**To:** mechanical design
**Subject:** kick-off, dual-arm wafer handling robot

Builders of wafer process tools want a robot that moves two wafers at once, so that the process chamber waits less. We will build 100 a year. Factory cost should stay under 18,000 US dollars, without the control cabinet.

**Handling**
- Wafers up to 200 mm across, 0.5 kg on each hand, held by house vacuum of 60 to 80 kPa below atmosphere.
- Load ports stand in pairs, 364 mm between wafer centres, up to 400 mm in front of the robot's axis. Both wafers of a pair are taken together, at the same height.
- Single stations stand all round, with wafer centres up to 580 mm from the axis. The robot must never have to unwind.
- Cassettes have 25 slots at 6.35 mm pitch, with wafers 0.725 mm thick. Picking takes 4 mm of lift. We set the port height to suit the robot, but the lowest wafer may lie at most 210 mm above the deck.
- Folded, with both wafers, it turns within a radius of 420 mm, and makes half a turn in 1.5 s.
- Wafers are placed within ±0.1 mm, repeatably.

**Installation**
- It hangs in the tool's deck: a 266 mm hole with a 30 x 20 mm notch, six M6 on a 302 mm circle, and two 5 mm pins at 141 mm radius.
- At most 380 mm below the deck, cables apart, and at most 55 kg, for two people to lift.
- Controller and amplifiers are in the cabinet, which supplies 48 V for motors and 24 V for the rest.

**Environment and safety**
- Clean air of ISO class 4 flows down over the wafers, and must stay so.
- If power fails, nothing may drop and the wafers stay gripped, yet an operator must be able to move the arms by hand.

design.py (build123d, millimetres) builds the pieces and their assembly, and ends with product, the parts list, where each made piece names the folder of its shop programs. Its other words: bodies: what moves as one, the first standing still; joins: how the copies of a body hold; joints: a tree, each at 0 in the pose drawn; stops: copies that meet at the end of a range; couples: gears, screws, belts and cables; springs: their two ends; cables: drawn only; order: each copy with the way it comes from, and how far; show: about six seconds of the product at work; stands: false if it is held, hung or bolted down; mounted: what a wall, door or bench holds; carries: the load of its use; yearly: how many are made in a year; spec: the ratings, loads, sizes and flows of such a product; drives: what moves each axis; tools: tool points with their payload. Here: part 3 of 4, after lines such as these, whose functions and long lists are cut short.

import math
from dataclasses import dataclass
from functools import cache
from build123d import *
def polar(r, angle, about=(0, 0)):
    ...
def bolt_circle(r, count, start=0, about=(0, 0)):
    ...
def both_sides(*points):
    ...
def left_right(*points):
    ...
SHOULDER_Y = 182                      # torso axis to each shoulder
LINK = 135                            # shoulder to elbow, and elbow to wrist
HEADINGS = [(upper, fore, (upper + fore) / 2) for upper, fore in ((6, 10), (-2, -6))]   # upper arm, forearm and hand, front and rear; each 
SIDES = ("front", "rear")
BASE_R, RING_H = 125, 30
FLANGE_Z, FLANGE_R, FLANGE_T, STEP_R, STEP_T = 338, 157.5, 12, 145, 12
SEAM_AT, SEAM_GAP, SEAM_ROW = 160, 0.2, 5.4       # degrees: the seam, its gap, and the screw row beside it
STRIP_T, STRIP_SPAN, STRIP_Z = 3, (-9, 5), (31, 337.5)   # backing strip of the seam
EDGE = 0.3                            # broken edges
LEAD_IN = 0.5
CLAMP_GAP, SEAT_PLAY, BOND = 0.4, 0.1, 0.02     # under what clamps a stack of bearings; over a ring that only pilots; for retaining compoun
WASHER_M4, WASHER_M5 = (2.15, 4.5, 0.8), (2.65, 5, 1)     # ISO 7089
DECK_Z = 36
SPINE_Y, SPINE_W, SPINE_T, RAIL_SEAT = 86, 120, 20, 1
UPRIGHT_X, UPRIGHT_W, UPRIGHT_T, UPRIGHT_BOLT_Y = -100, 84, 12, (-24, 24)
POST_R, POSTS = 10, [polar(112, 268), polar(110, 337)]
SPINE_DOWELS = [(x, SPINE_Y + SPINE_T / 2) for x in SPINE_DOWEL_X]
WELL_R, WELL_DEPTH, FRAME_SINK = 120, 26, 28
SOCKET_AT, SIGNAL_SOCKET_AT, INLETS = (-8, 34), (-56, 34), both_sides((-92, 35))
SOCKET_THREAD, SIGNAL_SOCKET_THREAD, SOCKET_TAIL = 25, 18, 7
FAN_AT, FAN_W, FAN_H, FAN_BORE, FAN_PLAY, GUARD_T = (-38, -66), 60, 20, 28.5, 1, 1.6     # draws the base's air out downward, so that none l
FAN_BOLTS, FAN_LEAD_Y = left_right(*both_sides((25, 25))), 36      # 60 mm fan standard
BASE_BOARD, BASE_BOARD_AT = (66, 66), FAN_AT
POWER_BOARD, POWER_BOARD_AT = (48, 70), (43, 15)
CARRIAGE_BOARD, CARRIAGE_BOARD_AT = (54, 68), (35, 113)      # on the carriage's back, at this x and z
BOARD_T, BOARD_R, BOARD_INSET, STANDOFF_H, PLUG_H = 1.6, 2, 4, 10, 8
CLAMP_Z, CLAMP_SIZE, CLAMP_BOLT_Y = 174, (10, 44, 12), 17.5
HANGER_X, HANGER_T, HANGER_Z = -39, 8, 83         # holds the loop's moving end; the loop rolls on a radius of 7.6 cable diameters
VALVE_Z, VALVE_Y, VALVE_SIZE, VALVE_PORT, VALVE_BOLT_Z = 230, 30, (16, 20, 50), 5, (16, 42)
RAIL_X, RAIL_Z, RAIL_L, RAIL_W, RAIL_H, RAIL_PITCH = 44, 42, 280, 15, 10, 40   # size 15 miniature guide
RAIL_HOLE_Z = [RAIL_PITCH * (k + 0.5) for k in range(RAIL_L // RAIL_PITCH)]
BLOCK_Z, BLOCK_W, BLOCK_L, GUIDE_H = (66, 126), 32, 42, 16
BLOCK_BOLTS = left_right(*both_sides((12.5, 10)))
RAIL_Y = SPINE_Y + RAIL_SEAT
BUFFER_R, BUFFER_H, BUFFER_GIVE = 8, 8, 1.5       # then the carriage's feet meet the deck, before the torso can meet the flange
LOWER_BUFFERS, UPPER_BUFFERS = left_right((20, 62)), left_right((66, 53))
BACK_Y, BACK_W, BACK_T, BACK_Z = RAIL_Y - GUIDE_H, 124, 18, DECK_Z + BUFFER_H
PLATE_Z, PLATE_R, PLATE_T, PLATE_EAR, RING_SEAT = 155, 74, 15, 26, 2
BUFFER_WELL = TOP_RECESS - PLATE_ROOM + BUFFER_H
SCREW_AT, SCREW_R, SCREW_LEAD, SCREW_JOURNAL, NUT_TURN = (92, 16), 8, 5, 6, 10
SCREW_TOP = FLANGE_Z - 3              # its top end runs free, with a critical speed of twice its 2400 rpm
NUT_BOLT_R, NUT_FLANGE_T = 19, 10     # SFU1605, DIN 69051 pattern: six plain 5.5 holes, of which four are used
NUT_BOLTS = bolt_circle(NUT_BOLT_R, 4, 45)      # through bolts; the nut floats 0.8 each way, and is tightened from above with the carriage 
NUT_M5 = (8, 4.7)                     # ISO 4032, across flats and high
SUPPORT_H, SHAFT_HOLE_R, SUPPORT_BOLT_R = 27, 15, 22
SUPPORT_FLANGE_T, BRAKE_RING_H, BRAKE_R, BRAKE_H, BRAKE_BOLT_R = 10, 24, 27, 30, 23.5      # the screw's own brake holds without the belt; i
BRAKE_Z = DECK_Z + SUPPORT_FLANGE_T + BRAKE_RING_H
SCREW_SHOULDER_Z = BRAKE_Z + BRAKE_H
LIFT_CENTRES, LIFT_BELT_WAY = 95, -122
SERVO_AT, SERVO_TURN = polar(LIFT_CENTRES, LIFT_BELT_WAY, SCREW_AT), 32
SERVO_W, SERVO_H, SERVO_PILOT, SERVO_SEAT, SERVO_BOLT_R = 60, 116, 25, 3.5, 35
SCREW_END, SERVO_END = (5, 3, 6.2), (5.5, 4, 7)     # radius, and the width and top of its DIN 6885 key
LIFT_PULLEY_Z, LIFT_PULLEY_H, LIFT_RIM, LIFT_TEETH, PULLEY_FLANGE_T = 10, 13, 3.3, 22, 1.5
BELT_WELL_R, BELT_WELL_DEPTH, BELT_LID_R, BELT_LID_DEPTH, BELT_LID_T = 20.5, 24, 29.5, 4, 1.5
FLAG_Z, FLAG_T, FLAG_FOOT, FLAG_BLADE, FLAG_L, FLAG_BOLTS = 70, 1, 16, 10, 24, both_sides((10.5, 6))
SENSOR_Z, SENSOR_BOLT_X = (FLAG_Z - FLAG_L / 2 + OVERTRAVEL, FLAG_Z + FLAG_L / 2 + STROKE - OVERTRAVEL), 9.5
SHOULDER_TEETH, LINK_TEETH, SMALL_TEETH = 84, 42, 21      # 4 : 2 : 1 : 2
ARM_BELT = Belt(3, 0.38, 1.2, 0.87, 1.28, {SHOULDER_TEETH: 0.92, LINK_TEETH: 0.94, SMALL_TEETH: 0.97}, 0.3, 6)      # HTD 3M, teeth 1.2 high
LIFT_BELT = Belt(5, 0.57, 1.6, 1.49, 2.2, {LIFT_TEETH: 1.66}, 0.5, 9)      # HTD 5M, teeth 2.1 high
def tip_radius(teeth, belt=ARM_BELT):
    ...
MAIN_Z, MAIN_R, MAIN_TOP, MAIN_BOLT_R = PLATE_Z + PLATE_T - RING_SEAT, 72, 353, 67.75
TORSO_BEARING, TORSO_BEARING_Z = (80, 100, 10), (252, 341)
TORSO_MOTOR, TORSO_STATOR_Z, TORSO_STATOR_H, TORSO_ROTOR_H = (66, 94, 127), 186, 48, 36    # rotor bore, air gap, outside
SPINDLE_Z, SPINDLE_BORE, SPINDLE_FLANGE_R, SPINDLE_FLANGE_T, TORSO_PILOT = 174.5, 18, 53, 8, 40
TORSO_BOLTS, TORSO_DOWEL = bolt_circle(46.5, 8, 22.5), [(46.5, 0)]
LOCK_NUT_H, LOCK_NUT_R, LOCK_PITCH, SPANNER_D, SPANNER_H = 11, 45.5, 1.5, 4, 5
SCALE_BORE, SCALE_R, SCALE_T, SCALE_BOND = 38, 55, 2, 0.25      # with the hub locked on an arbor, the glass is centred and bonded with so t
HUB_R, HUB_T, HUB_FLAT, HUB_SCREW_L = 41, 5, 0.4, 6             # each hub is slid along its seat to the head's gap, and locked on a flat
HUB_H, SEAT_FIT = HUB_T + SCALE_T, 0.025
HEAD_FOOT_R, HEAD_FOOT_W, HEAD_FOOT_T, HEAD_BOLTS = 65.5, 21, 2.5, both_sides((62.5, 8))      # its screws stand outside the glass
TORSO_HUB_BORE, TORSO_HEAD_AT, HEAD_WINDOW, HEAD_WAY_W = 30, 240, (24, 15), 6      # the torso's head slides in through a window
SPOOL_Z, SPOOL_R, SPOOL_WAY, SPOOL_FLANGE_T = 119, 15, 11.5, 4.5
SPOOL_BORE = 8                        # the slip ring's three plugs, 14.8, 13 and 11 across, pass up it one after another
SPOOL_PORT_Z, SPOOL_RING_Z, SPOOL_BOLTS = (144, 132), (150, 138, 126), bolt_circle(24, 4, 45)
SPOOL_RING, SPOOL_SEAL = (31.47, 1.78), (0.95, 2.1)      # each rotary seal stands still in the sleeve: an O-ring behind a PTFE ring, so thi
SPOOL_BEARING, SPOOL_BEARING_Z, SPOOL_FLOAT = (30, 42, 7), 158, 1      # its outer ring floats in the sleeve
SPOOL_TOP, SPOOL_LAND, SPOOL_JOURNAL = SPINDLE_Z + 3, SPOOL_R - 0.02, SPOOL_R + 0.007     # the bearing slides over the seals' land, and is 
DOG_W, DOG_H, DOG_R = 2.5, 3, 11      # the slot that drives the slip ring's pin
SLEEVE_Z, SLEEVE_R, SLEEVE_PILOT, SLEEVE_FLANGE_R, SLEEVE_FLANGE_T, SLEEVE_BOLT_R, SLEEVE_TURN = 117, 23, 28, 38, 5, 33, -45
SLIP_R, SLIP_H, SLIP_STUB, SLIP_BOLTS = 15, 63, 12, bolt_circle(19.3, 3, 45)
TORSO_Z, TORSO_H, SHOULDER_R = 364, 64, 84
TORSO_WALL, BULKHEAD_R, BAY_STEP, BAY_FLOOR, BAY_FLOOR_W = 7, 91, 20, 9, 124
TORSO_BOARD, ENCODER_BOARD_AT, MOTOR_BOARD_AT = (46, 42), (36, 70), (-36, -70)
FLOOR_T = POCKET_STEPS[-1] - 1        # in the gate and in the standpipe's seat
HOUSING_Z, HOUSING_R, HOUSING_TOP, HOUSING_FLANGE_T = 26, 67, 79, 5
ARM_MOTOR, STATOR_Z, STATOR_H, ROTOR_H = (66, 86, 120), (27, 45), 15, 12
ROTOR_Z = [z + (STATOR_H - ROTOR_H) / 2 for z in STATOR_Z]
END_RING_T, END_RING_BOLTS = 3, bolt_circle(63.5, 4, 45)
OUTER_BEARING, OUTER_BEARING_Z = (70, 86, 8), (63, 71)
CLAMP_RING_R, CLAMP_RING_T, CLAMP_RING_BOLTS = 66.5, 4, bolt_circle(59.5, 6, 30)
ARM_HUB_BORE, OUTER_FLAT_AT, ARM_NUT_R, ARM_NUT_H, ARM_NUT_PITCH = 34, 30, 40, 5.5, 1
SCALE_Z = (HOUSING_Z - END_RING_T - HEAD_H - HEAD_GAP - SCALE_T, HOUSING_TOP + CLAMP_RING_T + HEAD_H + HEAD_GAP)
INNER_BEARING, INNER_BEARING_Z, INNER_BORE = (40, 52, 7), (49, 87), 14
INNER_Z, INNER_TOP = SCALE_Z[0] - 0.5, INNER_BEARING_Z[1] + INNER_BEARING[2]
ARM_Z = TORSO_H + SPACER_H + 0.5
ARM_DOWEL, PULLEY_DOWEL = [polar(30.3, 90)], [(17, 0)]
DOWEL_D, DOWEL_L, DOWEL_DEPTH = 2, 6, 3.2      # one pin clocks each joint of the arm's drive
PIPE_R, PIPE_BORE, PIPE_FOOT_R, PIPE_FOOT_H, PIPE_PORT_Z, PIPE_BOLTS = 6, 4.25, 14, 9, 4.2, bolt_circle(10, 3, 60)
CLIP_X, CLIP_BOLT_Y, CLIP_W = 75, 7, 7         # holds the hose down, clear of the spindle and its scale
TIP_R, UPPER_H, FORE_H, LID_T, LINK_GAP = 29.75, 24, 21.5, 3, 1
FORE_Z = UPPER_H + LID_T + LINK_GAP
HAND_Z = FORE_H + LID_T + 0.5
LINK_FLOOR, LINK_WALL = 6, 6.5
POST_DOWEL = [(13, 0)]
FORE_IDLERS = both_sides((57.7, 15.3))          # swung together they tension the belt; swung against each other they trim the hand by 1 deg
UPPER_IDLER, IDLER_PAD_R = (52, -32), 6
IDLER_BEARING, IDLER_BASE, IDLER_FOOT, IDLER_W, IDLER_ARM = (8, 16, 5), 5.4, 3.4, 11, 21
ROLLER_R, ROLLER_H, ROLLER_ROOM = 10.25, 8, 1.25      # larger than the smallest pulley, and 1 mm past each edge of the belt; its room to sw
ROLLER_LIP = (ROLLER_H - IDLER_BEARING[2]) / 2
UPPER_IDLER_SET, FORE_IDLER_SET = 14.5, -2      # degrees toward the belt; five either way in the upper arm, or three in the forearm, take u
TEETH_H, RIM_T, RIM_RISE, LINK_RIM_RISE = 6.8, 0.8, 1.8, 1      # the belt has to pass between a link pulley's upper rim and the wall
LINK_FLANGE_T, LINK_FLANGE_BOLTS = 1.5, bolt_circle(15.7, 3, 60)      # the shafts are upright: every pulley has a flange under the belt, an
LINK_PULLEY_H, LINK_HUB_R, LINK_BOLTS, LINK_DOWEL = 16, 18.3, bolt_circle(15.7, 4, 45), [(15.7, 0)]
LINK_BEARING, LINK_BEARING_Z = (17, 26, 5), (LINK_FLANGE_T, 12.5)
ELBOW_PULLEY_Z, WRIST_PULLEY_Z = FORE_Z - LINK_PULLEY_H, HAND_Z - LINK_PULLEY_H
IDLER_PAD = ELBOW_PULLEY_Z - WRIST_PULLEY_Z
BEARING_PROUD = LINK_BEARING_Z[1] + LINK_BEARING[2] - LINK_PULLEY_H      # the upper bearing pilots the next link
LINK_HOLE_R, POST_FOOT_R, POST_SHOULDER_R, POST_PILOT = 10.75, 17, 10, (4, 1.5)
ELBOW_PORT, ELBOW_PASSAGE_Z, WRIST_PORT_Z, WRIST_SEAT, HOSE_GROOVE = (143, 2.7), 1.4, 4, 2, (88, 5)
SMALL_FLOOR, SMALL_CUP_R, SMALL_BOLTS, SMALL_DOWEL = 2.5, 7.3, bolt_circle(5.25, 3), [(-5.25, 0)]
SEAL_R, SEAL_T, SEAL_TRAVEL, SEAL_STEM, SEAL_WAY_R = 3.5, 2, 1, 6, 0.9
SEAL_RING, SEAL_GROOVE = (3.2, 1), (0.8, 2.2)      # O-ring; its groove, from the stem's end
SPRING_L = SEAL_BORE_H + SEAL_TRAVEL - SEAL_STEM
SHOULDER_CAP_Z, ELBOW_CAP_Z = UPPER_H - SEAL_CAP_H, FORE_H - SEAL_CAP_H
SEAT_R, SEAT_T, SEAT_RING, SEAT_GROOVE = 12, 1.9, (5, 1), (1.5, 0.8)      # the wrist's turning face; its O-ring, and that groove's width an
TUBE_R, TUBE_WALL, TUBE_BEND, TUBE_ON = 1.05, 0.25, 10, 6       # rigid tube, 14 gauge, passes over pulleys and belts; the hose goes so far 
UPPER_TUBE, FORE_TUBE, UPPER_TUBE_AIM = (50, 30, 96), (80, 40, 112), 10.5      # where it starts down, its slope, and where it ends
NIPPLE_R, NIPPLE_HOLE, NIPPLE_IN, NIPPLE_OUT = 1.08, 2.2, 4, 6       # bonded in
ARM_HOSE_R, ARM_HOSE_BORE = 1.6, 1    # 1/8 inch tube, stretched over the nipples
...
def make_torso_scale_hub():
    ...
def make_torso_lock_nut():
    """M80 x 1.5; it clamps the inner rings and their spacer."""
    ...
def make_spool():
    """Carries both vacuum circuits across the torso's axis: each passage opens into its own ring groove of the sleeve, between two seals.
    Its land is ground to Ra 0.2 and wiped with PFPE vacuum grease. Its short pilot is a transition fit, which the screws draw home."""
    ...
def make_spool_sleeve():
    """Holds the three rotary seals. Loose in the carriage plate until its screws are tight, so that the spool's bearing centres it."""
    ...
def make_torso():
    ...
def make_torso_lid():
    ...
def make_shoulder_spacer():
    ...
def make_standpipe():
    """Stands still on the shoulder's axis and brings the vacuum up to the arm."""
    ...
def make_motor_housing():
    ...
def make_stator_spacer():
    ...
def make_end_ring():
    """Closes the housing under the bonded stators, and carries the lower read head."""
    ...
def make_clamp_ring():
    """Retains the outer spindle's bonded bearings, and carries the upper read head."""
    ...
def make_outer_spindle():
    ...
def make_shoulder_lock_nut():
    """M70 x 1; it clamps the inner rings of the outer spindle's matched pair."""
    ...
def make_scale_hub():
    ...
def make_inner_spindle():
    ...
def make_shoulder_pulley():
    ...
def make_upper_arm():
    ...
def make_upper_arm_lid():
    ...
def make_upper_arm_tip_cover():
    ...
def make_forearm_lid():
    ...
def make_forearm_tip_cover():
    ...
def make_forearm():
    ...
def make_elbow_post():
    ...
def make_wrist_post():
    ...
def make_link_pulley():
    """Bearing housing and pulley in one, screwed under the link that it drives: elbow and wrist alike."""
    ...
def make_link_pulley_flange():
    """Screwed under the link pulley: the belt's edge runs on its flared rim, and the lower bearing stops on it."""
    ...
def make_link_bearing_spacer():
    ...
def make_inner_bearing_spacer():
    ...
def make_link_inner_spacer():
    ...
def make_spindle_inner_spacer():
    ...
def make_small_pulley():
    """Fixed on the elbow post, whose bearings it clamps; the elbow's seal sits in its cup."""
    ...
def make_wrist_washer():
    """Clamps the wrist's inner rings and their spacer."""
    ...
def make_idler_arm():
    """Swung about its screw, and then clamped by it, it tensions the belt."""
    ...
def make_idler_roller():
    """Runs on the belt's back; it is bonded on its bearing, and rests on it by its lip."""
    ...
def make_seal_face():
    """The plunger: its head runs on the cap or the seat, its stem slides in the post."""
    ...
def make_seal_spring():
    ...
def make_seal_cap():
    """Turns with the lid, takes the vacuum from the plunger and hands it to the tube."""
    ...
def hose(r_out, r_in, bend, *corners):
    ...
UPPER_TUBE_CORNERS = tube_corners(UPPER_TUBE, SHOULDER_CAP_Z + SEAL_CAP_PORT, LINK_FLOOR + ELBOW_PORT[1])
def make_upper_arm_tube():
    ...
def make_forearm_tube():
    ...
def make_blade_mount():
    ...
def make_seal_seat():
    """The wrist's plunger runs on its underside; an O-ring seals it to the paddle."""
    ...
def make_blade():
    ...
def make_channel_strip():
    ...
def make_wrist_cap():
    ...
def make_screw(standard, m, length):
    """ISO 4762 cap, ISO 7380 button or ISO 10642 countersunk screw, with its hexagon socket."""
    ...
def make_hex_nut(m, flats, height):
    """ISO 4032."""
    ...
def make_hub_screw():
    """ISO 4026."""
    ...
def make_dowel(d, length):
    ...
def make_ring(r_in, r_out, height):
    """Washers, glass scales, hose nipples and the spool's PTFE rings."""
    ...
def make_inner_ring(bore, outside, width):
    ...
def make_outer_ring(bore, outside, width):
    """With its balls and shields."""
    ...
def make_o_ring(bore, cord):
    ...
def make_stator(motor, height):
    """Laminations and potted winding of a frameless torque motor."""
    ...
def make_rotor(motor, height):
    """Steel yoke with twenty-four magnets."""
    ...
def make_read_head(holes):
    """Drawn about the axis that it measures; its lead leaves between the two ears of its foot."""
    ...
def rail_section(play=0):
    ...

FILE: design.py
RAIL_HOLES = Holes(facing((0, -1, 0), [(0, -RAIL_H, z) for z in RAIL_HOLE_Z]), 3.5, RAIL_H, True, counterbore=(6, 4.5))
BLOCK_HOLES = Holes(facing((0, -1, 0), [(x, -GUIDE_H, z) for x, z in BLOCK_BOLTS]), 3, 4.5)
NUT_HOLES = clearance(above(NUT_BOLTS + both_sides((0, NUT_BOLT_R)), 0), 5, NUT_FLANGE_T)
HEAD_HOLES, TORSO_HEAD_HOLES = clearance(above(HEAD_BOLTS, HEAD_FOOT_T), 2, HEAD_FOOT_T), Holes(below(HEAD_BOLTS, 0), 2, HEAD_FOOT_T, True)
GUARD_HOLES, CLIP_HOLE = clearance(below(FAN_BOLTS, 0), 4, GUARD_T), clearance(above([(0, CLIP_BOLT_Y)], PIPE_PORT_Z - HOSE_R), 3, PIPE_PORT_Z - HOSE_R)
SUPPORT_HOLES = clearance(above(bolt_circle(SUPPORT_BOLT_R, 4, 45), 10), 4, 10)
BRAKE_HOLES = clearance(above(bolt_circle(BRAKE_BOLT_R, 4, 22.5), BRAKE_H), 3, BRAKE_H)
SERVO_HOLES = clearance(above(bolt_circle(SERVO_BOLT_R, 4, 45), 7), 5, 7)
SLIP_HOLES = clearance(below(SLIP_BOLTS, -3), 3, 3)
SENSOR_HOLES = clearance(facing((0, -1, 0), [(x, -3.5, 0) for x in (SENSOR_BOLT_X, -SENSOR_BOLT_X)]), 3, 3.5)
VALVE_HOLES = clearance(facing((1, 0, 0), [(VALVE_SIZE[0], 0, z) for z in VALVE_BOLT_Z]), 3, VALVE_SIZE[0], 3)
VALVE_PORTS = Holes(below(both_sides((VALVE_SIZE[0] / 2, VALVE_PORT)), 0), 5, 5)


def with_holes(*groups):
    for holes in groups:
        cutter = hole_cutter(holes)
        with Locations(*holes.mouths):
            add(cutter, mode=Mode.SUBTRACT)


def make_rail():
    with BuildPart() as part:
        prism(rail_section(), 0, RAIL_L)
        with_holes(RAIL_HOLES)
    return part.part


def make_guide_block():
    with BuildPart() as part:
        with Locations((0, -GUIDE_H, 0)):
            Box(BLOCK_W, GUIDE_H - 4, BLOCK_L, align=(Align.CENTER, Align.MIN, Align.CENTER))
        pocket(rail_section(0.03), -BLOCK_L, BLOCK_L)
        with_holes(BLOCK_HOLES)
    return part.part


def keyed_end(shaft_r, key_w, key_top):
    """A shaft end with its DIN 6885 key and an M4 centre thread, from z = 0 up."""
    prism(discs(shaft_r), 0, LIFT_PULLEY_H)
    with Locations((0, 0, 1)):
        Box(key_top, key_w, LIFT_PULLEY_H - 2, align=(Align.MIN, Align.CENTER, Align.MIN))
    pocket(discs(2), 0, 10)


def make_ball_screw():
    journal, top = SCREW_SHOULDER_Z - LIFT_PULLEY_Z, SCREW_TOP - LIFT_PULLEY_Z
    with BuildPart() as part:
        revolve(section((0, LIFT_PULLEY_H), (SCREW_JOURNAL, LIFT_PULLEY_H), (SCREW_JOURNAL, journal), (SCREW_R, journal), (SCREW_R, top, 1), (0, top)))
        keyed_end(*SCREW_END)
    return part.part

def make_ball_nut():
    with BuildPart() as part:
        revolve(section((SCREW_R + 0.05, -42), (14, -42, 1), (14, -NUT_FLANGE_T), (24, -NUT_FLANGE_T), (24, 0), (SCREW_R + 0.05, 0)))
        Box(40, 50, 100, mode=Mode.INTERSECT)
        with_holes(NUT_HOLES)
    return part.part


def make_support_housing():
    with BuildPart() as part:
        revolve(section((9.55, 0), (27, 0), (27, 10), (18, 10), (18, SUPPORT_H, 1), (9.55, SUPPORT_H), (9.55, 22), (14, 22), (14, 4), (9.55, 4)))
        Box(44, 44, 100, mode=Mode.INTERSECT)
        with_holes(SUPPORT_HOLES)
    return part.part


def make_support_sleeve():
    """The support's inner rings, collars and M12 x 1 lock nut."""
    low = LIFT_PULLEY_Z + LIFT_PULLEY_H + 1 - DECK_Z
    with BuildPart() as part:
        revolve(section((SCREW_JOURNAL, low), (9.5, low, LEAD_IN), (9.5, 4.05), (13.95, 4.05), (13.95, 21.95), (9.5, 21.95), (9.5, SUPPORT_H), (SCREW_JOURNAL, SUPPORT_H)))
    return part.part


def make_screw_brake():
    """Coil and springs below, and the friction disc's room above them."""
    with BuildPart() as part:
        revolve(section((9.5, 0), (BRAKE_R, 0, LEAD_IN), (BRAKE_R, BRAKE_H, LEAD_IN), (9.5, BRAKE_H), (9.5, 26), (20.5, 26), (20.5, 20), (9.5, 20)))
        with_holes(BRAKE_HOLES)
    return part.part


def make_brake_rotor():
    """Hub and friction disc; the support's lock nut clamps the hub between the screw's shoulder and the support's inner rings."""
    foot = DECK_Z + SUPPORT_H - BRAKE_Z
    with BuildPart() as part:
        revolve(section((SCREW_JOURNAL, foot), (9, foot, EDGE), (9, 20.05), (20, 20.05), (20, 25.95), (9, 25.95), (9, BRAKE_H), (SCREW_JOURNAL, BRAKE_H)))
    return part.part


def make_servo_case():
    with BuildPart() as part:
        with BuildSketch():
            RectangleRounded(SERVO_W, SERVO_W, 4)
        extrude(amount=SERVO_H)
        with BuildSketch() as reliefs:
            with PolarLocations(SERVO_BOLT_R + 10, 4, 45):
                RectangleRounded(30, 12, 4.5)
        pocket(reliefs.sketch, 7, SERVO_H)
        prism(discs(SERVO_PILOT - 0.02), -3, 0)
        pocket(discs(7.05), -3, 60)
        pocket(discs(15), 8, 55)
        with_holes(SERVO_HOLES)
    return part.part


def make_servo_shaft():
    face = DECK_Z - LIFT_PULLEY_Z
    with BuildPart() as part:
        prism(discs(7), LIFT_PULLEY_H, face + 59.9)
        prism(discs(14.7), face + 8.05, face + 54.95)
        keyed_end(*SERVO_END)
    return part.part


def make_belt(belt, radii, centres, idlers=()):
    """The belt's back, on the pulleys' tips."""
    def loop(grow):
        pressing = lambda side: [(at, grow - belt.back - ROLLER_R) for at in idlers if side * at[1] > 0]
        return wrapped([((0, 0), radii[0] + grow), *pressing(-1), ((centres, 0), radii[1] + grow), *pressing(1)])
    with BuildPart() as part:
        prism(loop(belt.back) - loop(0), -belt.width / 2, belt.width / 2)
    return part.part


def make_buffer():
    with BuildPart() as part:
        revolve(section((0, -6), (2, -6, 0.4), (2, 0), (BUFFER_R, 0), (BUFFER_R, BUFFER_H, 1), (0, BUFFER_H)))
    return part.part


def make_home_sensor():
    with BuildPart() as part:
        Box(26, 3.5, 7, align=(Align.CENTER, Align.MAX, Align.CENTER))
        Box(13, 9.5, 7, align=(Align.CENTER, Align.MAX, Align.CENTER))
        with Locations((0, -3.5, 0)):
            Box(5, 10, 7, align=(Align.CENTER, Align.MAX, Align.CENTER), mode=Mode.SUBTRACT)
        with_holes(SENSOR_HOLES)
    return part.part


def make_valve():
    with BuildPart() as part:
        Box(*VALVE_SIZE, align=(Align.MIN, Align.CENTER, Align.MIN))
        with_holes(VALVE_HOLES, VALVE_PORTS)
    return part.part


def make_socket(thread_d, coupling_d, *pin_rings):
    """Circular panel socket, screwed in from below; it comes wired, and its lead's plug goes endwise through the tapped hole."""
    r, shell = thread_d / 2, coupling_d / 2
    with BuildPart() as part:
        revolve(section((0, -SOCKET_TAIL), (r, -SOCKET_TAIL), (r, 0), (r + 2.5, 0), (r + 2.5, 5, LEAD_IN), (shell, 5), (shell, 20, LEAD_IN), (0.8 * shell, 20), (0.8 * shell, 6), (0, 6)))
        with Locations((0.8 * shell, 0, 6)):
            Box(shell / 5, shell / 5, 13, align=UP)      # the plug's key
        with Locations(*above([at for ring in pin_rings for at in bolt_circle(*ring)], 6)):
            Cylinder(shell / 27, 7, align=UP)
    return part.part


def make_fan():
    """Frame, struts, hub and blades."""
    with BuildPart() as part:
        with BuildSketch():
            RectangleRounded(FAN_W, FAN_W, 4.5)
            Circle(FAN_BORE, mode=Mode.SUBTRACT)
            Circle(FAN_BORE / 2)
            with Locations(*FAN_BOLTS):
                Circle(CLEAR[4] / 2, mode=Mode.SUBTRACT)
        extrude(amount=FAN_H)
        with PolarLocations(0, 2, 45, 180):
            Box(2 * FAN_BORE + 1, 2.5, 2, align=UP)
        with Locations(*(Rot(0, 0, 360 * k / 7) * Pos(0.7 * FAN_BORE, 0, FAN_H / 2 + 1) * Rot(45, 0, 0) for k in range(7))):
            Box(FAN_BORE / 2, 14, 1)
    return part.part


def make_fan_guard():
    with BuildPart() as part:
        with BuildSketch():
            for r in range(27, 0, -6):
                Circle(r + GUARD_T / 2)
                Circle(r - GUARD_T / 2, mode=Mode.SUBTRACT)
            with PolarLocations(0, 2, 45, 180):
                Rectangle(2 * math.hypot(*FAN_BOLTS[0]), GUARD_T)
            with Locations(*FAN_BOLTS):
                Circle(4)
        extrude(amount=GUARD_T)
        with_holes(GUARD_HOLES)
    return part.part


def make_hose_clip():
    with BuildPart() as part:
        with BuildSketch(Plane.YZ):
            Polygon((-HOSE_R, 0), (CLIP_BOLT_Y + 3.5, 0), (CLIP_BOLT_Y + 3.5, PIPE_PORT_Z - HOSE_R), (-HOSE_R, PIPE_PORT_Z - HOSE_R), align=None)
            with Locations((0, PIPE_PORT_Z)):
                Circle(HOSE_R + 1.1)
                Circle(HOSE_R + 0.05, mode=Mode.SUBTRACT)
        extrude(amount=CLIP_W / 2, both=True)
        with_holes(CLIP_HOLE)
    return part.part


def hex_fitting(flats, height, *nose):
    with BuildPart() as part:
        with BuildSketch():
            RegularPolygon(flats / 2, 6, major_radius=False)
        extrude(amount=height)
        revolve(section((0, -3.5), (2.5, -3.5, 0.4), (2.5, height), *nose))
        pocket(discs(0.9), -4, 20)
    return part.part


def make_barb():
    return hex_fitting(7, BARB_HEX, (HOSE_BORE, BARB_HEX), (HOSE_BORE, BARB_TIP - 3), (HOSE_BORE + 0.2, BARB_TIP - 3), (HOSE_BORE - 0.1, BARB_TIP), (0, BARB_TIP))


def make_inlet():
    """M5 push-in fitting for 4 mm tube."""
    return hex_fitting(9, 10, (4, 10), (4, 15, LEAD_IN), (HOSE_R, 15), (HOSE_R, 10), (0, 10))


def make_standoff():
    with BuildPart() as part:
        with BuildSketch():
            RegularPolygon(2.75, 6, major_radius=False)
        extrude(amount=STANDOFF_H)
        prism(discs(1.5), -5, 0)
        pocket(discs(1.5), STANDOFF_H - 6, STANDOFF_H)
    return part.part


def make_slip_ring_body():
    with BuildPart() as part:
        revolve(section((0, -SLIP_H), (SLIP_R, -SLIP_H, 1), (SLIP_R, -3), (SLEEVE_R, -3), (SLEEVE_R, 0), (SPOOL_BORE + 0.05, 0), (SPOOL_BORE + 0.05, -6), (9, -6), (9, 6 - SLIP_H), (0, 6 - SLIP_H)))
        with_holes(SLIP_HOLES)
    return part.part


def make_slip_ring_rotor():
    with BuildPart() as part:
        revolve(section((0, 6.05 - SLIP_H), (8.9, 6.05 - SLIP_H), (8.9, -6.05), (SPOOL_BORE - 0.03, -6.05), (SPOOL_BORE - 0.03, 0), (SPOOL_BORE - 0.2, 0),
                        (SPOOL_BORE - 0.2, SLIP_STUB, LEAD_IN), (0, SLIP_STUB)))
        with Locations(Pos(0, 0, SPOOL_Z - SLEEVE_Z + DOG_H / 2) * Rot(0, 90, 0)):
            Cylinder(DOG_W / 2 - 0.02, 2 * DOG_R)     # drive pin
    return part.part


def make_torso_hose():
    """From the spool up through the spindle and along the torso's floor to the front standpipe."""
    spool, floor, pipe = SPOOL_TOP + BARB_HEX - TORSO_Z, FLOOR_T + PIPE_PORT_Z, PIPE_FOOT_R - 1 + BARB_HEX - SHOULDER_Y
    return hose(HOSE_R, HOSE_BORE, 20, (0, -SPOOL_WAY, spool), (0, -SPOOL_WAY, 14), (0, -65, 14), (0, -95, floor), (0, pipe, floor))


def make_upper_hose():
    """From the tube's end to the elbow post's nipple."""
    end, _, z = UPPER_TUBE_CORNERS[-1]
    corner = LINK * math.sin(math.radians(ELBOW_PORT[0])) / math.sin(math.radians(ELBOW_PORT[0] - UPPER_TUBE_AIM))
    return hose(ARM_HOSE_R, ARM_HOSE_BORE, TUBE_BEND, *((*polar(r, UPPER_TUBE_AIM), z) for r in (end - TUBE_ON, corner)), (*polar(POST_FOOT_R + 0.5, ELBOW_PORT[0], (LINK, 0)), z))


def make_fore_hose():
    """Likewise, and straight."""
    with BuildPart() as part:
        with BuildSketch(Plane.YZ.offset(FORE_TUBE[2] - TUBE_ON)):
            with Locations((0, WRIST_PORT_Z)):
                Circle(ARM_HOSE_R)
                Circle(ARM_HOSE_BORE, mode=Mode.SUBTRACT)
        extrude(amount=LINK - POST_SHOULDER_R - 0.5 - FORE_TUBE[2] + TUBE_ON)
    return part.part


# ---------------------------------------------------------------- where everything sits
def lifted(frames, *heights):
    return [frame * Pos(0, 0, z) for frame in frames for z in heights]


def spots(points, z):
    return [Pos(x, y, z) for x, y in points]


def seated(frames, piece, name):
    return [frame * seat for frame in frames for seat in HOLES[piece][name].seats()]


def on_holes(frames, holes):
    return [frame * seat for frame in frames for seat in holes.seats()]


FLIP = Rot(180, 0, 0)
FLOOR = [Pos()]
FLANGE = [Pos(0, 0, FLANGE_Z)]
COVER = [Pos(0, 0, RING_H) * Rot(0, 0, SEAM_AT)]
SPINE = [Pos(0, SPINE_Y, DECK_Z)]
UPRIGHT = [Pos(UPRIGHT_X, 0, DECK_Z)]
HANGER = [Pos(HANGER_X, 0, HANGER_Z)]
CABLE_CLAMPS = [Pos(UPRIGHT_X, 0, CLAMP_Z), HANGER[0] * Pos(0, 0, CLAMP_SIZE[2] / 2)]
BALL_NUT = [Pos(*SCREW_AT, PLATE_Z) * Rot(0, 0, NUT_TURN)]
CARRIAGE_NUTS = [BALL_NUT[0] * Pos(x, y, -NUT_FLANGE_T - NUT_M5[1]) * Rot(0, 0, 90 + math.degrees(math.atan2(y, x))) for x, y in NUT_BOLTS]
VALVES = [Pos(UPRIGHT_X, y, VALVE_Z) for y in (-VALVE_Y, VALVE_Y)]
BELT_LID = [Pos(*SCREW_AT, BELT_LID_DEPTH - BELT_LID_T) * Rot(0, 0, LIFT_BELT_WAY)]
RAILS = spots(left_right((RAIL_X, RAIL_Y)), RAIL_Z)
SENSORS = [Pos(0, SPINE_Y, z) for z in SENSOR_Z]
FLAG = [Pos(-FLAG_T / 2, BACK_Y, FLAG_Z)]
FAN = [Pos(*FAN_AT, WELL_DEPTH - FAN_H)]
SUPPORT = [Pos(*SCREW_AT, DECK_Z)]
BRAKE_RING = lifted(SUPPORT, SUPPORT_FLANGE_T)
SCREW_BRAKE = lifted(BRAKE_RING, BRAKE_RING_H)
SERVO = [Pos(*SERVO_AT, DECK_Z) * Rot(0, 0, SERVO_TURN)]
LIFT_SHAFTS = spots([SCREW_AT, SERVO_AT], LIFT_PULLEY_Z)
BACK = [Pos(0, BACK_Y, BACK_Z)]
PLATE = [Pos(0, 0, PLATE_Z)]
MAIN_CAP = [Pos(0, 0, MAIN_TOP)]
SPOOL = [Pos(0, 0, SPOOL_Z)]
SLEEVE = [Pos(0, 0, SLEEVE_Z) * Rot(0, 0, SLEEVE_TURN)]
TORSO = [Pos(0, 0, TORSO_Z)]
DRIVES = [Pos(0, -side * SHOULDER_Y, TORSO_Z) * Rot(0, 0, 90 * side) for side in (1, -1)]
UPPERS = [Pos(0, -side * SHOULDER_Y, TORSO_Z + ARM_Z) * Rot(0, 0, heading[0]) for side, heading in zip((1, -1), HEADINGS)]
FORES = [upper * Pos(LINK, 0, FORE_Z) * Rot(0, 0, heading[1] - heading[0]) for upper, heading in zip(UPPERS, HEADINGS)]
HANDS = [fore * Pos(LINK, 0, HAND_Z) * Rot(0, 0, heading[2] - heading[1]) for fore, heading in zip(FORES, HEADINGS)]
ELBOW_POSTS = [upper * Pos(LINK, 0, LINK_FLOOR) for upper in UPPERS]
SMALL_PULLEYS = [post * Pos(0, 0, FORE_Z + BEARING_PROUD - LINK_FLOOR) for post in ELBOW_POSTS]
WRIST_POSTS = [fore * Pos(LINK, 0, 0) for fore in FORES]
LINK_PULLEYS = lifted(FORES + HANDS, -LINK_PULLEY_H)        # front and rear elbow, front and rear wrist
UPPER_TUBES = [upper * Rot(0, 0, UPPER_TUBE_AIM) for upper in UPPERS]
SEAL_CAPS = lifted(UPPER_TUBES, SHOULDER_CAP_Z) + lifted(FORES, ELBOW_CAP_Z)
SEAL_SEATS = lifted(HANDS, MOUNT_T - SEAT_T)
SEALS = lifted(SEAL_CAPS + SEAL_SEATS, -SEAL_STEM - SEAL_T)      # front and rear shoulder, elbow, wrist
ARM_DOWELS = [frame * Pos(*at, face - DOWEL_L / 2) for frames, (at,), face in (
    (UPPERS, ARM_DOWEL, 0), (UPPERS, PULLEY_DOWEL, INNER_TOP - CLAMP_GAP - ARM_Z), (ELBOW_POSTS, POST_DOWEL, 0), (SMALL_PULLEYS, SMALL_DOWEL, -CLAMP_GAP), (FORES + HANDS, LINK_DOWEL, 0)) for frame in frames]
BELT_Z = WRIST_PULLEY_Z + LINK_FLANGE_T + TEETH_H / 2
UPPER_ROLLERS = [Pos(*UPPER_IDLER, LINK_FLOOR + IDLER_PAD) * Rot(0, 0, UPPER_IDLER_SET) * Pos(IDLER_ARM, 0, 0)]
FORE_ROLLERS = [Pos(x, y, LINK_FLOOR) * Rot(0, 0, -FORE_IDLER_SET * math.copysign(1, y)) * Pos(IDLER_ARM, 0, 0) for x, y in FORE_IDLERS]
IDLERS = [link * roller for links, rollers in ((UPPERS, UPPER_ROLLERS), (FORES, FORE_ROLLERS)) for link in links for roller in rollers]
HEADS = [drive * at for drive in DRIVES for at in (Pos(0, 0, HOUSING_Z - END_RING_T) * FLIP, Pos(0, 0, HOUSING_TOP + CLAMP_RING_T))]       # lower and upper, front and rear
HUBS = [upper * Pos(0, 0, -ARM_Z) * at for upper in UPPERS for at in (Pos(0, 0, SCALE_Z[0] + HUB_H) * FLIP, Pos(0, 0, SCALE_Z[1] - HUB_T) * Rot(0, 0, OUTER_FLAT_AT))]
TORSO_HEAD = Pos(0, 0, MAIN_Z) * Rot(0, 0, TORSO_HEAD_AT)
TORSO_HUB = Pos(0, 0, TORSO_SCALE_Z + HUB_H) * Rot(0, 0, TORSO_HEAD_AT) * FLIP
HUB_SCREWS = [at for hubs, name, bore in ((HUBS, "scale hub", ARM_HUB_BORE), ([TORSO_HUB], "torso scale hub", TORSO_HUB_BORE))
              for at in lifted(seated(hubs, name, "lock"), bore - HUB_FLAT + HUB_SCREW_L - HUB_R)]
CLIPS = [drive * Pos(CLIP_X, 0, FLOOR_T) for drive in DRIVES]
BACK_FACE = Pos(0, BACK_Y - BACK_T, 0) * Rot(90, 0, 0)
BASE_BOARD_SEAT, POWER_BOARD_SEAT = spots([BASE_BOARD_AT, POWER_BOARD_AT], DECK_Z + STANDOFF_H)
CARRIAGE_BOARD_SEAT = BACK_FACE * Pos(*CARRIAGE_BOARD_AT, STANDOFF_H)
ENCODER_BOARD_SEAT, MOTOR_BOARD_SEAT = spots([ENCODER_BOARD_AT, MOTOR_BOARD_AT], TORSO_Z + BAY_FLOOR + STANDOFF_H)
STANDOFFS = spots(DECK_STANDOFFS, DECK_Z) + [BACK_FACE * at for at in spots(CARRIAGE_STANDOFFS, 0)] + spots(TORSO_STANDOFFS, TORSO_Z + BAY_FLOOR)
BARBS = (spots(INLETS, DECK_Z) + on_holes(VALVES, VALVE_PORTS) + seated(SLEEVE, "spool sleeve", "ports") + [at for side in SIDES for at in seated(SPOOL, "spool", side)]
         + seated(lifted(DRIVES, FLOOR_T), "standpipe", "port"))
NIPPLES = lifted(seated(ELBOW_POSTS, "elbow post", "port") + seated(WRIST_POSTS, "wrist post", "port"), -NIPPLE_IN)
SERVO_WASHERS, IDLER_WASHERS, NUT_WASHERS = on_holes(SERVO, SERVO_HOLES), seated(IDLERS, "idler arm", "screw"), seated(PLATE, "carriage plate", "nut")

# Torques on what clamps a matched pair, with the force and how far its spacer shortens; the preload is an offset of 0.005 to 0.01:
#   Main cap screws 1 N m, crosswise (7.5 kN, 0.003), against the torso lock nut 85 N m, greased (8 kN, 0.004; 0.003 when 30 K warmer).
#   Shoulder pulley screws 0.6 N m (4 kN, 0.0015). Small pulley and wrist washer screws 0.2 N m (1.5 kN, 0.0006). Shoulder lock nut 30 N m (no spacer).
SCREWS = {      # standard, thread, length, seats; screws and ring nuts go in with medium thread locker
    "Frame screw": ("ISO4762", 6, 20, seated(FLOOR, "bottom plate", "frame") + seated(FLOOR, "bottom plate", "upright")),
    "Flange screw": ("ISO4762", 6, 20, seated(FLANGE, "flange", "frame")),
    "Seam screw": ("ISO7380", 3, 5, seated(COVER, "base cover", "seam")),
    "Belt lid screw": ("ISO7380", 3, 6, seated(BELT_LID, "belt lid", "screws")),
    "Rail screw": ("ISO4762", 3, 12, on_holes(RAILS, RAIL_HOLES)),
    "Sensor screw": ("ISO7380", 3, 10, on_holes(SENSORS, SENSOR_HOLES)),
    "Fan screw": ("ISO7380", 4, 30, on_holes(lifted(FAN, -GUARD_T), GUARD_HOLES)),
    "Valve screw": ("ISO4762", 3, 20, on_holes(VALVES, VALVE_HOLES)),
    "Cable clamp screw": ("ISO4762", 3, 16, seated(CABLE_CLAMPS, "cable clamp", "screws")),
    "Hanger screw": ("ISO4762", 3, 16, seated(PLATE, "carriage plate", "hanger")),
    "Board screw": ("ISO4762", 3, 6, lifted(STANDOFFS, STANDOFF_H + BOARD_T)),
    "Support screw": ("ISO4762", 4, 35, seated(BRAKE_RING, "brake ring", "support")),
    "Brake screw": ("ISO4762", 3, 35, on_holes(SCREW_BRAKE, BRAKE_HOLES)),
    "Servo screw": ("ISO4762", 4, 14, lifted(SERVO_WASHERS, WASHER_M4[2])),
    "Shaft end screw": ("ISO4762", 4, 10, [at * FLIP for at in lifted(LIFT_SHAFTS, -PULLEY_FLANGE_T)]),
    "Block screw": ("ISO4762", 3, 10, seated(BACK, "carriage back", "blocks")),
    "Flag screw": ("ISO7380", 3, 6, seated(FLAG, "home flag", "screws")),
    "Carriage screw": ("ISO4762", 5, 16, seated(PLATE, "carriage plate", "back")),
    "Ball nut screw": ("ISO4762", 5, 25, lifted(NUT_WASHERS, WASHER_M5[2])),
    "Main ring screw": ("ISO4762", 4, 16, seated(PLATE, "carriage plate", "ring")),
    "Main cap screw": ("ISO4762", 4, 12, seated(MAIN_CAP, "main cap", "screws")),
    "Sleeve screw": ("ISO4762", 4, 12, seated(SLEEVE, "spool sleeve", "screws")),
    "Slip ring screw": ("ISO4762", 3, 8, on_holes(SLEEVE, SLIP_HOLES)),
    "Spool screw": ("ISO4762", 3, 10, seated(SPOOL, "spool", "screws")),
    "Read head screw": ("ISO4762", 2, 5, on_holes(HEADS, HEAD_HOLES) + seated(PLATE, "carriage plate", "head")),
    "Torso screw": ("ISO4762", 5, 16, seated(TORSO, "torso", "spindle")),
    "Torso lid screw": ("ISO10642", 2.5, 8, seated(lifted(TORSO, TORSO_H), "torso lid", "screws")),
    "Standpipe screw": ("ISO4762", 3, 14, seated(lifted(DRIVES, FLOOR_T), "standpipe", "screws")),
    "Hose clip screw": ("ISO4762", 3, 6, on_holes(CLIPS, CLIP_HOLE)),
    "Housing screw": ("ISO4762", 4, 16, seated(lifted(DRIVES, HOUSING_Z), "motor housing", "flange")),
    "End ring screw": ("ISO4762", 3, 8, seated(lifted(DRIVES, HOUSING_Z - END_RING_T), "end ring", "screws")),
    "Clamp ring screw": ("ISO4762", 3, 10, seated(lifted(DRIVES, HOUSING_TOP), "clamp ring", "screws")),
    "Upper arm screw": ("ISO4762", 4, 12, seated(UPPERS, "upper arm", "spindle")),
    "Shoulder pulley screw": ("ISO4762", 3, 10, seated(UPPERS, "shoulder pulley", "screws")),
    "Elbow post screw": ("ISO4762", 3, 6, seated(UPPERS, "upper arm", "post")),
    "Upper lid screw": ("ISO4762", 2, 20, seated(UPPERS, "upper arm", "lid_below")),
    "Upper lid top screw": ("ISO10642", 2, 6, seated(lifted(UPPERS, UPPER_H), "upper arm lid", "screws")),
    "Forearm screw": ("ISO4762", 2.5, 12, seated(FORES, "forearm", "pulley")),
    "Link flange screw": ("ISO10642", 2, 5, seated(LINK_PULLEYS, "link pulley flange", "screws")),
    "Small pulley screw": ("ISO4762", 2, 6, [pulley * at for pulley in SMALL_PULLEYS for at in spots(SMALL_BOLTS, SMALL_FLOOR)]),
    "Wrist post screw": ("ISO10642", 2, 6, seated(WRIST_POSTS, "wrist post", "screws")),
    "Wrist washer screw": ("ISO10642", 2, 6, seated(lifted(WRIST_POSTS, HAND_Z + BEARING_PROUD), "wrist washer", "screws")),
    "Forearm lid screw": ("ISO4762", 2, 20, seated(FORES, "forearm", "lid_below")),
    "Forearm lid top screw": ("ISO10642", 2, 6, seated(lifted(FORES, FORE_H), "forearm lid", "screws")),
    "Idler screw": ("ISO4762", 4, 10, lifted(IDLER_WASHERS, WASHER_M4[2])),
    "Mount screw": ("ISO4762", 2.5, 8, seated(HANDS, "blade mount", "pulley")),
    "Blade screw": ("ISO4762", 2.5, 10, seated(HANDS, "blade mount", "cap")),
}


def screws(name):
    *size, seats = SCREWS[name]
    return each(seats, make_screw(*size))


def each(places, piece):
    return [place * piece for place in places]


if __name__ == "__main__":
    def arm_belt(teeth, rollers):
        return make_belt(ARM_BELT, (tip_radius(teeth), tip_radius(LINK_TEETH)), LINK, [(at.position.X, at.position.Y) for at in rollers])

    assembly = Compound(children=[
        Location((0, 0, 0)) * make_bottom_plate(),  # Bottom plate-1
        FLANGE[0] * make_flange(),  # Flange-1
        COVER[0] * make_base_cover(),  # Base cover-1
        COVER[0] * Pos(0, 0, STRIP_Z[0] - RING_H) * make_seam_strip(),  # Seam strip-1
        SPINE[0] * make_spine(),  # Spine-1
        UPRIGHT[0] * make_upright(),  # Upright-1
        *each(spots(POSTS, DECK_Z), make_frame_post()),  # Frame post
        *each(spots(SPINE_DOWELS, DECK_Z - 8) + spots(SPINE_DOWELS, FLANGE_Z - 8), make_dowel(5, 16)),  # Spine dowel
        *each(CABLE_CLAMPS, make_cable_clamp()),  # Cable clamp
        HANGER[0] * make_loop_hanger(),  # Loop hanger-1
        BELT_LID[0] * make_belt_lid(),  # Belt lid-1
        Pos(*SOCKET_AT, WELL_DEPTH) * FLIP * make_socket(SOCKET_THREAD, 27, (8.3, 15), (5, 9), (1.5, 2)),  # Socket-1
        Pos(*SIGNAL_SOCKET_AT, WELL_DEPTH) * FLIP * make_socket(SIGNAL_SOCKET_THREAD, 16, (4.9, 14), (3, 8), (1, 2)),  # Signal socket-1
        FAN[0] * make_fan(),  # Fan-1
        FAN[0] * Pos(0, 0, -GUARD_T) * make_fan_guard(),  # Fan guard-1
        *each([at * FLIP for at in spots(INLETS, WELL_DEPTH)], make_inlet()),  # Vacuum inlet
        *each(VALVES, make_valve()),  # Vacuum valve
        *each(BARBS, make_barb()),  # Barb
        *each(STANDOFFS, make_standoff()),  # Standoff
        BASE_BOARD_SEAT * make_base_board(),  # Base board-1
        POWER_BOARD_SEAT * make_power_board(),  # Power board-1
        CARRIAGE_BOARD_SEAT * make_carriage_board(),  # Carriage board-1
        *each(SENSORS, make_home_sensor()),  # Home sensor
        *each(spots(LOWER_BUFFERS, DECK_Z) + [at * FLIP for at in spots(UPPER_BUFFERS, FLANGE_Z + BUFFER_WELL)], make_buffer()),  # Buffer
        *each(RAILS, make_rail()),  # Rail
        *each([Pos(x, RAIL_Y, z) for x, z in BLOCKS], make_guide_block()),  # Guide block
        SUPPORT[0] * make_support_housing(),  # Screw support-1
        SUPPORT[0] * make_support_sleeve(),  # Screw support sleeve-1
        BRAKE_RING[0] * make_brake_ring(),  # Brake ring-1
        SCREW_BRAKE[0] * make_screw_brake(),  # Screw brake-1
        SCREW_BRAKE[0] * make_brake_rotor(),  # Screw brake rotor-1
        LIFT_SHAFTS[0] * make_ball_screw(),  # Ball screw-1
        BALL_NUT[0] * make_ball_nut(),  # Ball nut-1
        *each(NUT_WASHERS, make_ring(*WASHER_M5)),  # Ball nut washer
        *each(CARRIAGE_NUTS, make_hex_nut(5, *NUT_M5)),  # Carriage nut
        SERVO[0] * make_servo_case(),  # Lift servo-1
        LIFT_SHAFTS[1] * make_servo_shaft(),  # Lift servo shaft-1
        LIFT_SHAFTS[0] * Pos(0, 0, LIFT_PULLEY_H) * FLIP * make_screw_pulley(),  # Screw pulley-1
        LIFT_SHAFTS[1] * Pos(0, 0, LIFT_PULLEY_H) * FLIP * make_servo_pulley(),  # Servo pulley-1
        *each(lifted(LIFT_SHAFTS, -PULLEY_FLANGE_T), make_pulley_flange()),  # Pulley flange
        *each(SERVO_WASHERS + IDLER_WASHERS, make_ring(*WASHER_M4)),  # Washer
        LIFT_SHAFTS[0] * Pos(0, 0, (LIFT_PULLEY_H - LIFT_RIM) / 2) * Rot(0, 0, LIFT_BELT_WAY) * make_belt(LIFT_BELT, [LIFT_TIP_R] * 2, LIFT_CENTRES),  # Lift belt-1
        BACK[0] * make_carriage_back(),  # Carriage back-1
        FLAG[0] * make_home_flag(),  # Home flag-1
        PLATE[0] * make_carriage_plate(),  # Carriage plate-1
        Pos(0, 0, MAIN_Z) * make_main_ring(),  # Main ring-1
        MAIN_CAP[0] * make_main_cap(),  # Main ring cap-1
        *each(lifted(FLOOR, *TORSO_BEARING_Z), make_inner_ring(*TORSO_BEARING)),  # Torso bearing inner
        *each(lifted(FLOOR, *TORSO_BEARING_Z), make_outer_ring(*TORSO_BEARING)),  # Torso bearing outer
        Pos(0, 0, TORSO_BEARING_Z[0] + TORSO_BEARING[2]) * make_torso_bearing_spacer(),  # Torso bearing spacer-1

        Pos(0, 0, TORSO_BEARING_Z[0] + TORSO_BEARING[2]) * make_torso_inner_spacer(),  # Torso inner spacer-1
        Pos(0, 0, SPINDLE_Z) * make_torso_spindle(),  # Torso spindle-1
        Pos(0, 0, TORSO_BEARING_Z[0] - LOCK_NUT_H) * make_torso_lock_nut(),  # Torso lock nut-1
        Pos(0, 0, TORSO_STATOR_Z) * make_stator(TORSO_MOTOR, TORSO_STATOR_H),  # Torso stator-1
        Pos(0, 0, TORSO_ROTOR_Z) * make_rotor(TORSO_MOTOR, TORSO_ROTOR_H),  # Torso rotor-1
        TORSO_HUB * make_torso_scale_hub(),  # Torso scale hub-1
        Pos(0, 0, TORSO_SCALE_Z) * make_ring(SCALE_BORE, SCALE_R, SCALE_T),  # Torso scale-1
        TORSO_HEAD * make_read_head(TORSO_HEAD_HOLES),  # Torso read head-1
        *each(HEADS, make_read_head(HEAD_HOLES)),  # Read head
        SPOOL[0] * make_spool(),  # Spool-1
        *each(lifted(FLOOR, *SPOOL_RING_Z), make_o_ring(*SPOOL_RING)),  # Spool O-ring
        *each(lifted(FLOOR, *(z - SPOOL_SEAL[1] / 2 for z in SPOOL_RING_Z)), make_ring(SPOOL_LAND, SPOOL_R + SPOOL_SEAL[0], SPOOL_SEAL[1])),  # Spool seal
        Pos(0, 0, SPOOL_BEARING_Z) * make_inner_ring(*SPOOL_BEARING),  # Spool bearing inner-1
        Pos(0, 0, SPOOL_BEARING_Z) * make_outer_ring(*SPOOL_BEARING),  # Spool bearing outer-1
        SLEEVE[0] * make_spool_sleeve(),  # Spool sleeve-1
        SLEEVE[0] * make_slip_ring_body(),  # Slip ring-1
        Pos(0, 0, SLEEVE_Z) * make_slip_ring_rotor(),  # Slip ring rotor-1
        TORSO[0] * make_torso(),  # Torso-1
        Pos(*TORSO_DOWEL[0], TORSO_Z - 6) * make_dowel(4, 12),  # Torso dowel-1
        Pos(0, 0, TORSO_Z + TORSO_H) * make_torso_lid(),  # Torso lid-1
        ENCODER_BOARD_SEAT * make_encoder_board(),  # Encoder board-1
        MOTOR_BOARD_SEAT * make_motor_board(),  # Motor board-1
        *each([TORSO[0] * Rot(0, 0, a) for a in (0, 180)], make_torso_hose()),  # Torso hose
        *each(CLIPS, make_hose_clip()),  # Hose clip
        *each(lifted(DRIVES, FLOOR_T), make_standpipe()),  # Standpipe
        *each(lifted(DRIVES, FLOOR_T + 0.6), make_o_ring(10, 1.5)),  # Standpipe O-ring
        *each(lifted(DRIVES, TORSO_H), make_shoulder_spacer()),  # Shoulder spacer
        *each(lifted(DRIVES, HOUSING_Z), make_motor_housing()),  # Motor housing
        *each(lifted(DRIVES, *STATOR_Z), make_stator(ARM_MOTOR, STATOR_H)),  # Arm stator
        *each(lifted(DRIVES, *ROTOR_Z), make_rotor(ARM_MOTOR, ROTOR_H)),  # Arm rotor
        *each(lifted(DRIVES, STATOR_Z[0] + STATOR_H), make_stator_spacer()),  # Stator spacer
        *each(lifted(DRIVES, HOUSING_Z - END_RING_T), make_end_ring()),  # End ring
        *each(lifted(DRIVES, HOUSING_TOP), make_clamp_ring()),  # Clamp ring
        *each(lifted(DRIVES, *OUTER_BEARING_Z), make_inner_ring(*OUTER_BEARING)),  # Shoulder bearing inner
        *each(lifted(DRIVES, *OUTER_BEARING_Z), make_outer_ring(*OUTER_BEARING)),  # Shoulder bearing outer
        *each(lifted(UPPERS, ROTOR_Z[1] - ARM_Z), make_outer_spindle()),  # Outer spindle
        *each(lifted(UPPERS, HOUSING_TOP - ARM_Z), make_shoulder_lock_nut()),  # Shoulder lock nut
        *each(HUBS, make_scale_hub()),  # Scale hub
        *each(HUB_SCREWS, make_hub_screw()),  # Hub screw
        *each(lifted(DRIVES, *SCALE_Z), make_ring(SCALE_BORE, SCALE_R, SCALE_T)),  # Arm scale
        *each(lifted(DRIVES, *INNER_BEARING_Z), make_inner_ring(*INNER_BEARING)),  # Spindle bearing inner
        *each(lifted(DRIVES, *INNER_BEARING_Z), make_outer_ring(*INNER_BEARING)),  # Spindle bearing outer
        *each(lifted(DRIVES, INNER_BEARING_Z[0] + INNER_BEARING[2]), make_inner_bearing_spacer()),  # Inner bearing spacer
        *each(lifted(DRIVES, INNER_BEARING_Z[0] + INNER_BEARING[2]), make_spindle_inner_spacer()),  # Spindle inner spacer
        *each(lifted(UPPERS, INNER_Z - ARM_Z), make_inner_spindle()),  # Inner spindle
        *each(UPPERS, make_shoulder_pulley()),  # Shoulder pulley
        *each(UPPERS, make_upper_arm()),  # Upper arm
        *each(lifted(UPPERS, UPPER_H), make_upper_arm_lid()),  # Upper arm lid
        *each(lifted(UPPERS, UPPER_H), make_upper_arm_tip_cover()),  # Upper arm tip cover
        *each(ARM_DOWELS, make_dowel(DOWEL_D, DOWEL_L)),  # Arm dowel
        *each(lifted(UPPERS, BELT_Z + IDLER_PAD), arm_belt(SHOULDER_TEETH, UPPER_ROLLERS)),  # Upper arm belt
        *each(UPPER_TUBES, make_upper_arm_tube()),  # Upper arm tube
        *each(UPPERS, make_upper_hose()),  # Upper arm hose
        *each(ELBOW_POSTS, make_elbow_post()),  # Elbow post
        *each(SMALL_PULLEYS, make_small_pulley()),  # Small pulley
        *each(LINK_PULLEYS, make_link_pulley()),  # Link pulley
        *each(LINK_PULLEYS, make_link_pulley_flange()),  # Link pulley flange
        *each(lifted(LINK_PULLEYS, *LINK_BEARING_Z), make_inner_ring(*LINK_BEARING)),  # Link bearing inner
        *each(lifted(LINK_PULLEYS, *LINK_BEARING_Z), make_outer_ring(*LINK_BEARING)),  # Link bearing outer
        *each(lifted(LINK_PULLEYS, LINK_BEARING_Z[0] + LINK_BEARING[2]), make_link_bearing_spacer()),  # Link bearing spacer
        *each(lifted(LINK_PULLEYS, LINK_BEARING_Z[0] + LINK_BEARING[2]), make_link_inner_spacer()),  # Link inner spacer
        *each(IDLERS, make_idler_arm()),  # Idler arm
        *each(lifted(IDLERS, IDLER_BASE), make_inner_ring(*IDLER_BEARING)),  # Idler inner
        *each(lifted(IDLERS, IDLER_BASE), make_outer_ring(*IDLER_BEARING)),  # Idler outer
        *each(lifted(IDLERS, IDLER_BASE - ROLLER_LIP), make_idler_roller()),  # Idler roller
        *each(SEALS, make_seal_face()),  # Seal face
        *each(lifted(SEALS, sum(SEAL_GROOVE) / 2), make_o_ring(*SEAL_RING)),  # Seal O-ring
        *each(lifted(SEALS, -SPRING_L), make_seal_spring()),  # Seal spring
        *each(SEAL_CAPS, make_seal_cap()),  # Seal cap
        *each(SEAL_SEATS, make_seal_seat()),  # Seal seat
        *each(lifted(SEAL_SEATS, SEAT_T - SEAT_GROOVE[1] / 2), make_o_ring(*SEAT_RING)),  # Seat O-ring
        *each(NIPPLES, make_ring(0.8, NIPPLE_R, NIPPLE_IN + NIPPLE_OUT)),  # Nipple
        *each(FORES, make_forearm()),  # Forearm
        *each(lifted(FORES, FORE_H), make_forearm_lid()),  # Forearm lid
        *each(lifted(FORES, FORE_H), make_forearm_tip_cover()),  # Forearm tip cover
        *each(lifted(FORES, BELT_Z), arm_belt(SMALL_TEETH, FORE_ROLLERS)),  # Forearm belt
        *each(FORES, make_forearm_tube()),  # Forearm tube
        *each(FORES, make_fore_hose()),  # Forearm hose
        *each(WRIST_POSTS, make_wrist_post()),  # Wrist post
        *each(lifted(WRIST_POSTS, HAND_Z + BEARING_PROUD), make_wrist_washer()),  # Wrist washer
        *each(HANDS, make_blade_mount()),  # Blade mount
        *each([hand * at for hand in HANDS for at in spots(HAND_DOWELS, MOUNT_T - DOWEL_DEPTH)], make_dowel(3, 6)),  # Blade dowel
        *each(lifted(HANDS, MOUNT_T), make_blade()),  # Blade
        *each(lifted(HANDS, MOUNT_T), make_channel_strip()),  # Channel strip
        *each(lifted(HANDS, MOUNT_T + BLADE_T), make_wrist_cap()),  # Wrist cap
        *screws("Frame screw"),  # Frame screw
        *screws("Flange screw"),  # Flange screw
        *screws("Seam screw"),  # Seam screw
        *screws("Belt lid screw"),  # Belt lid screw
        *screws("Rail screw"),  # Rail screw
        *screws("Sensor screw"),  # Sensor screw
        *screws("Fan screw"),  # Fan screw
        *screws("Valve screw"),  # Valve screw
        *screws("Cable clamp screw"),  # Cable clamp screw
        *screws("Hanger screw"),  # Hanger screw
        *screws("Board screw"),  # Board screw
        *screws("Support screw"),  # Support screw
        *screws("Brake screw"),  # Brake screw
        *screws("Servo screw"),  # Servo screw
        *screws("Shaft end screw"),  # Shaft end screw
        *screws("Block screw"),  # Block screw
        *screws("Flag screw"),  # Flag screw
        *screws("Carriage screw"),  # Carriage screw
        *screws("Ball nut screw"),  # Ball nut screw
        *screws("Main ring screw"),  # Main ring screw
        *screws("Main cap screw"),  # Main cap screw
        *screws("Sleeve screw"),  # Sleeve screw
        *screws("Slip ring screw"),  # Slip ring screw
        *screws("Spool screw"),  # Spool screw
        *screws("Read head screw"),  # Read head screw
        *screws("Torso screw"),  # Torso screw
        *screws("Torso lid screw"),  # Torso lid screw
        *screws("Standpipe screw"),  # Standpipe screw
        *screws("Hose clip screw"),  # Hose clip screw
        *screws("Housing screw"),  # Housing screw
        *screws("End ring screw"),  # End ring screw
        *screws("Clamp ring screw"),  # Clamp ring screw
        *screws("Upper arm screw"),  # Upper arm screw
        *screws("Shoulder pulley screw"),  # Shoulder pulley screw
        *screws("Elbow post screw"),  # Elbow post screw
        *screws("Upper lid screw"),  # Upper lid screw
        *screws("Upper lid top screw"),  # Upper lid top screw
        *screws("Forearm screw"),  # Forearm screw
        *screws("Link flange screw"),  # Link flange screw
        *screws("Small pulley screw"),  # Small pulley screw
        *screws("Wrist post screw"),  # Wrist post screw
        *screws("Wrist washer screw"),  # Wrist washer screw
        *screws("Forearm lid screw"),  # Forearm lid screw
        *screws("Forearm lid top screw"),  # Forearm lid top screw
        *screws("Idler screw"),  # Idler screw
        *screws("Mount screw"),  # Mount screw
        *screws("Blade screw"),  # Blade screw
    ])


# ---------------------------------------------------------------- the product
def some(name, *numbers):
    return [f"{name}-{k}" for k in numbers]


def run(name, count, part=0):
    """The part-th run of count copies."""
    return some(name, *range(part * count + 1, (part + 1) * count + 1))


def fixings(name, part=0, parts=1):
    return run(name, len(SCREWS[name][3]) // parts, part)


def one(*names):
    return [f"{name}-1" for name in names]


def point(frame, x=0, y=0, z=0):
    return [round(v, 3) for v in (frame * Pos(x, y, z)).position]


def made(material, finish, *names, **more):
    return {name: {"folder": name.lower().replace(" ", "_"), "material": material, "finish": finish, **more} for name in names}


def bought(what, finish, material, grams, **more):
    return {"bought": what, "finish": finish, "material": material, "grams": grams, **more}


def thread(male, d, pitch, z0, z1):
    return {"male": male, "d": d, "pitch": pitch, "from": [0, 0, z0], "to": [0, 0, z1]}


def threads_of(holes):
    return [{"male": False, "d": holes.d, "pitch": PITCH[holes.d], "from": list(m.origin), "to": list(m.origin - m.z_dir * holes.depth)} for m in holes.mouths]


def bearing(name, what, grams):
    return {f"{name} {ring}": bought(what, "steel", "stainless steel 420", round(grams * share, 1)) for ring, share in (("inner", 0.4), ("outer", 0.6))}


def rings(name, k):
    return [f"{name} inner-{k}", f"{name} outer-{k}"]


def put(copies, way, travel):
    return {"put": [copies] if isinstance(copies, str) else copies, "from": list(way), "travel": travel}


def group(name, first, *steps):
    return {"group": name, "steps": [{"put": [first]}, *steps]}


def along(frame, x, y, z):
    return [round(b - a, 4) for a, b in zip(frame.position, (frame * Pos(x, y, z)).position)]


def pushed_in(name, places, *numbers, travel=8):
    """Fittings that go in along their own axes."""
    return [put(f"{name}-{k}", along(places[k - 1], 0, 0, 1), travel) for k in numbers]


ABOVE, BELOW, FRONT, REAR, INSIDE, Z_AXIS = (0, 0, 1), (0, 0, -1), (0, -1, 0), (0, 1, 0), (1, 0, 0), [0, 0, 1]
ALUMINIUM, STAINLESS = "aluminium 6061-T6", "stainless steel 303"
BLACK, PALE = "#161618 anodised aluminium", "#c9bfa8 anodised aluminium"
GUIDE, SCREW_UNIT = "miniature linear guide MGN15C, rail 280 mm with two blocks", "ball screw SFU1605 with flanged nut, ends machined"
SUPPORT_UNIT, SERVO_UNIT = "flanged fixed-end bearing support unit FK12", "servo motor 48 V 200 W 0.64 N m 3000 rpm with multi-turn absolute encoder and 24 V spring-applied brake"
BRAKE_UNIT = "spring-applied brake 24 V 10 W 0.5 N m, 54 x 30, with hub of 12 bore and 37 length"
SLIP_UNIT = "capsule slip ring, 14 ways of 5 A and 12 of 2 A, gold contacts, with drive pin, and three plugged leads on its rotor"
MATCHED = "universally matched, light preload, conductive grease"       # fitted in pairs, back to back
SCALE, HEAD = "absolute glass ring scale 110 x 76", "absolute optical encoder read head 5 V 80 mA, 24 bit, RS-485"
TORSO_KIT, ARM_KIT = "frameless brushless torque motor 127 x 48, 48 V, 5 N m, 15 peak", "frameless brushless torque motor 120 x 15, 48 V, 1.4 N m, 4 peak"
SHAFT_THREAD = thread(False, 4, 0.7, 0, 10)
SUPPORT_THREAD = (LIFT_PULLEY_Z + LIFT_PULLEY_H + 1, DECK_Z - 4)

PIECES = {
    **made(ALUMINIUM, BLACK, "Bottom plate", "Flange", "Main ring", "Main ring cap", "Torso", "Torso lid", "Shoulder spacer", "Upper arm", "Upper arm lid", "Upper arm tip cover",
           "Forearm", "Forearm lid", "Forearm tip cover", "Wrist cap"),
    **made(ALUMINIUM, PALE, "Blade mount", "Blade"),
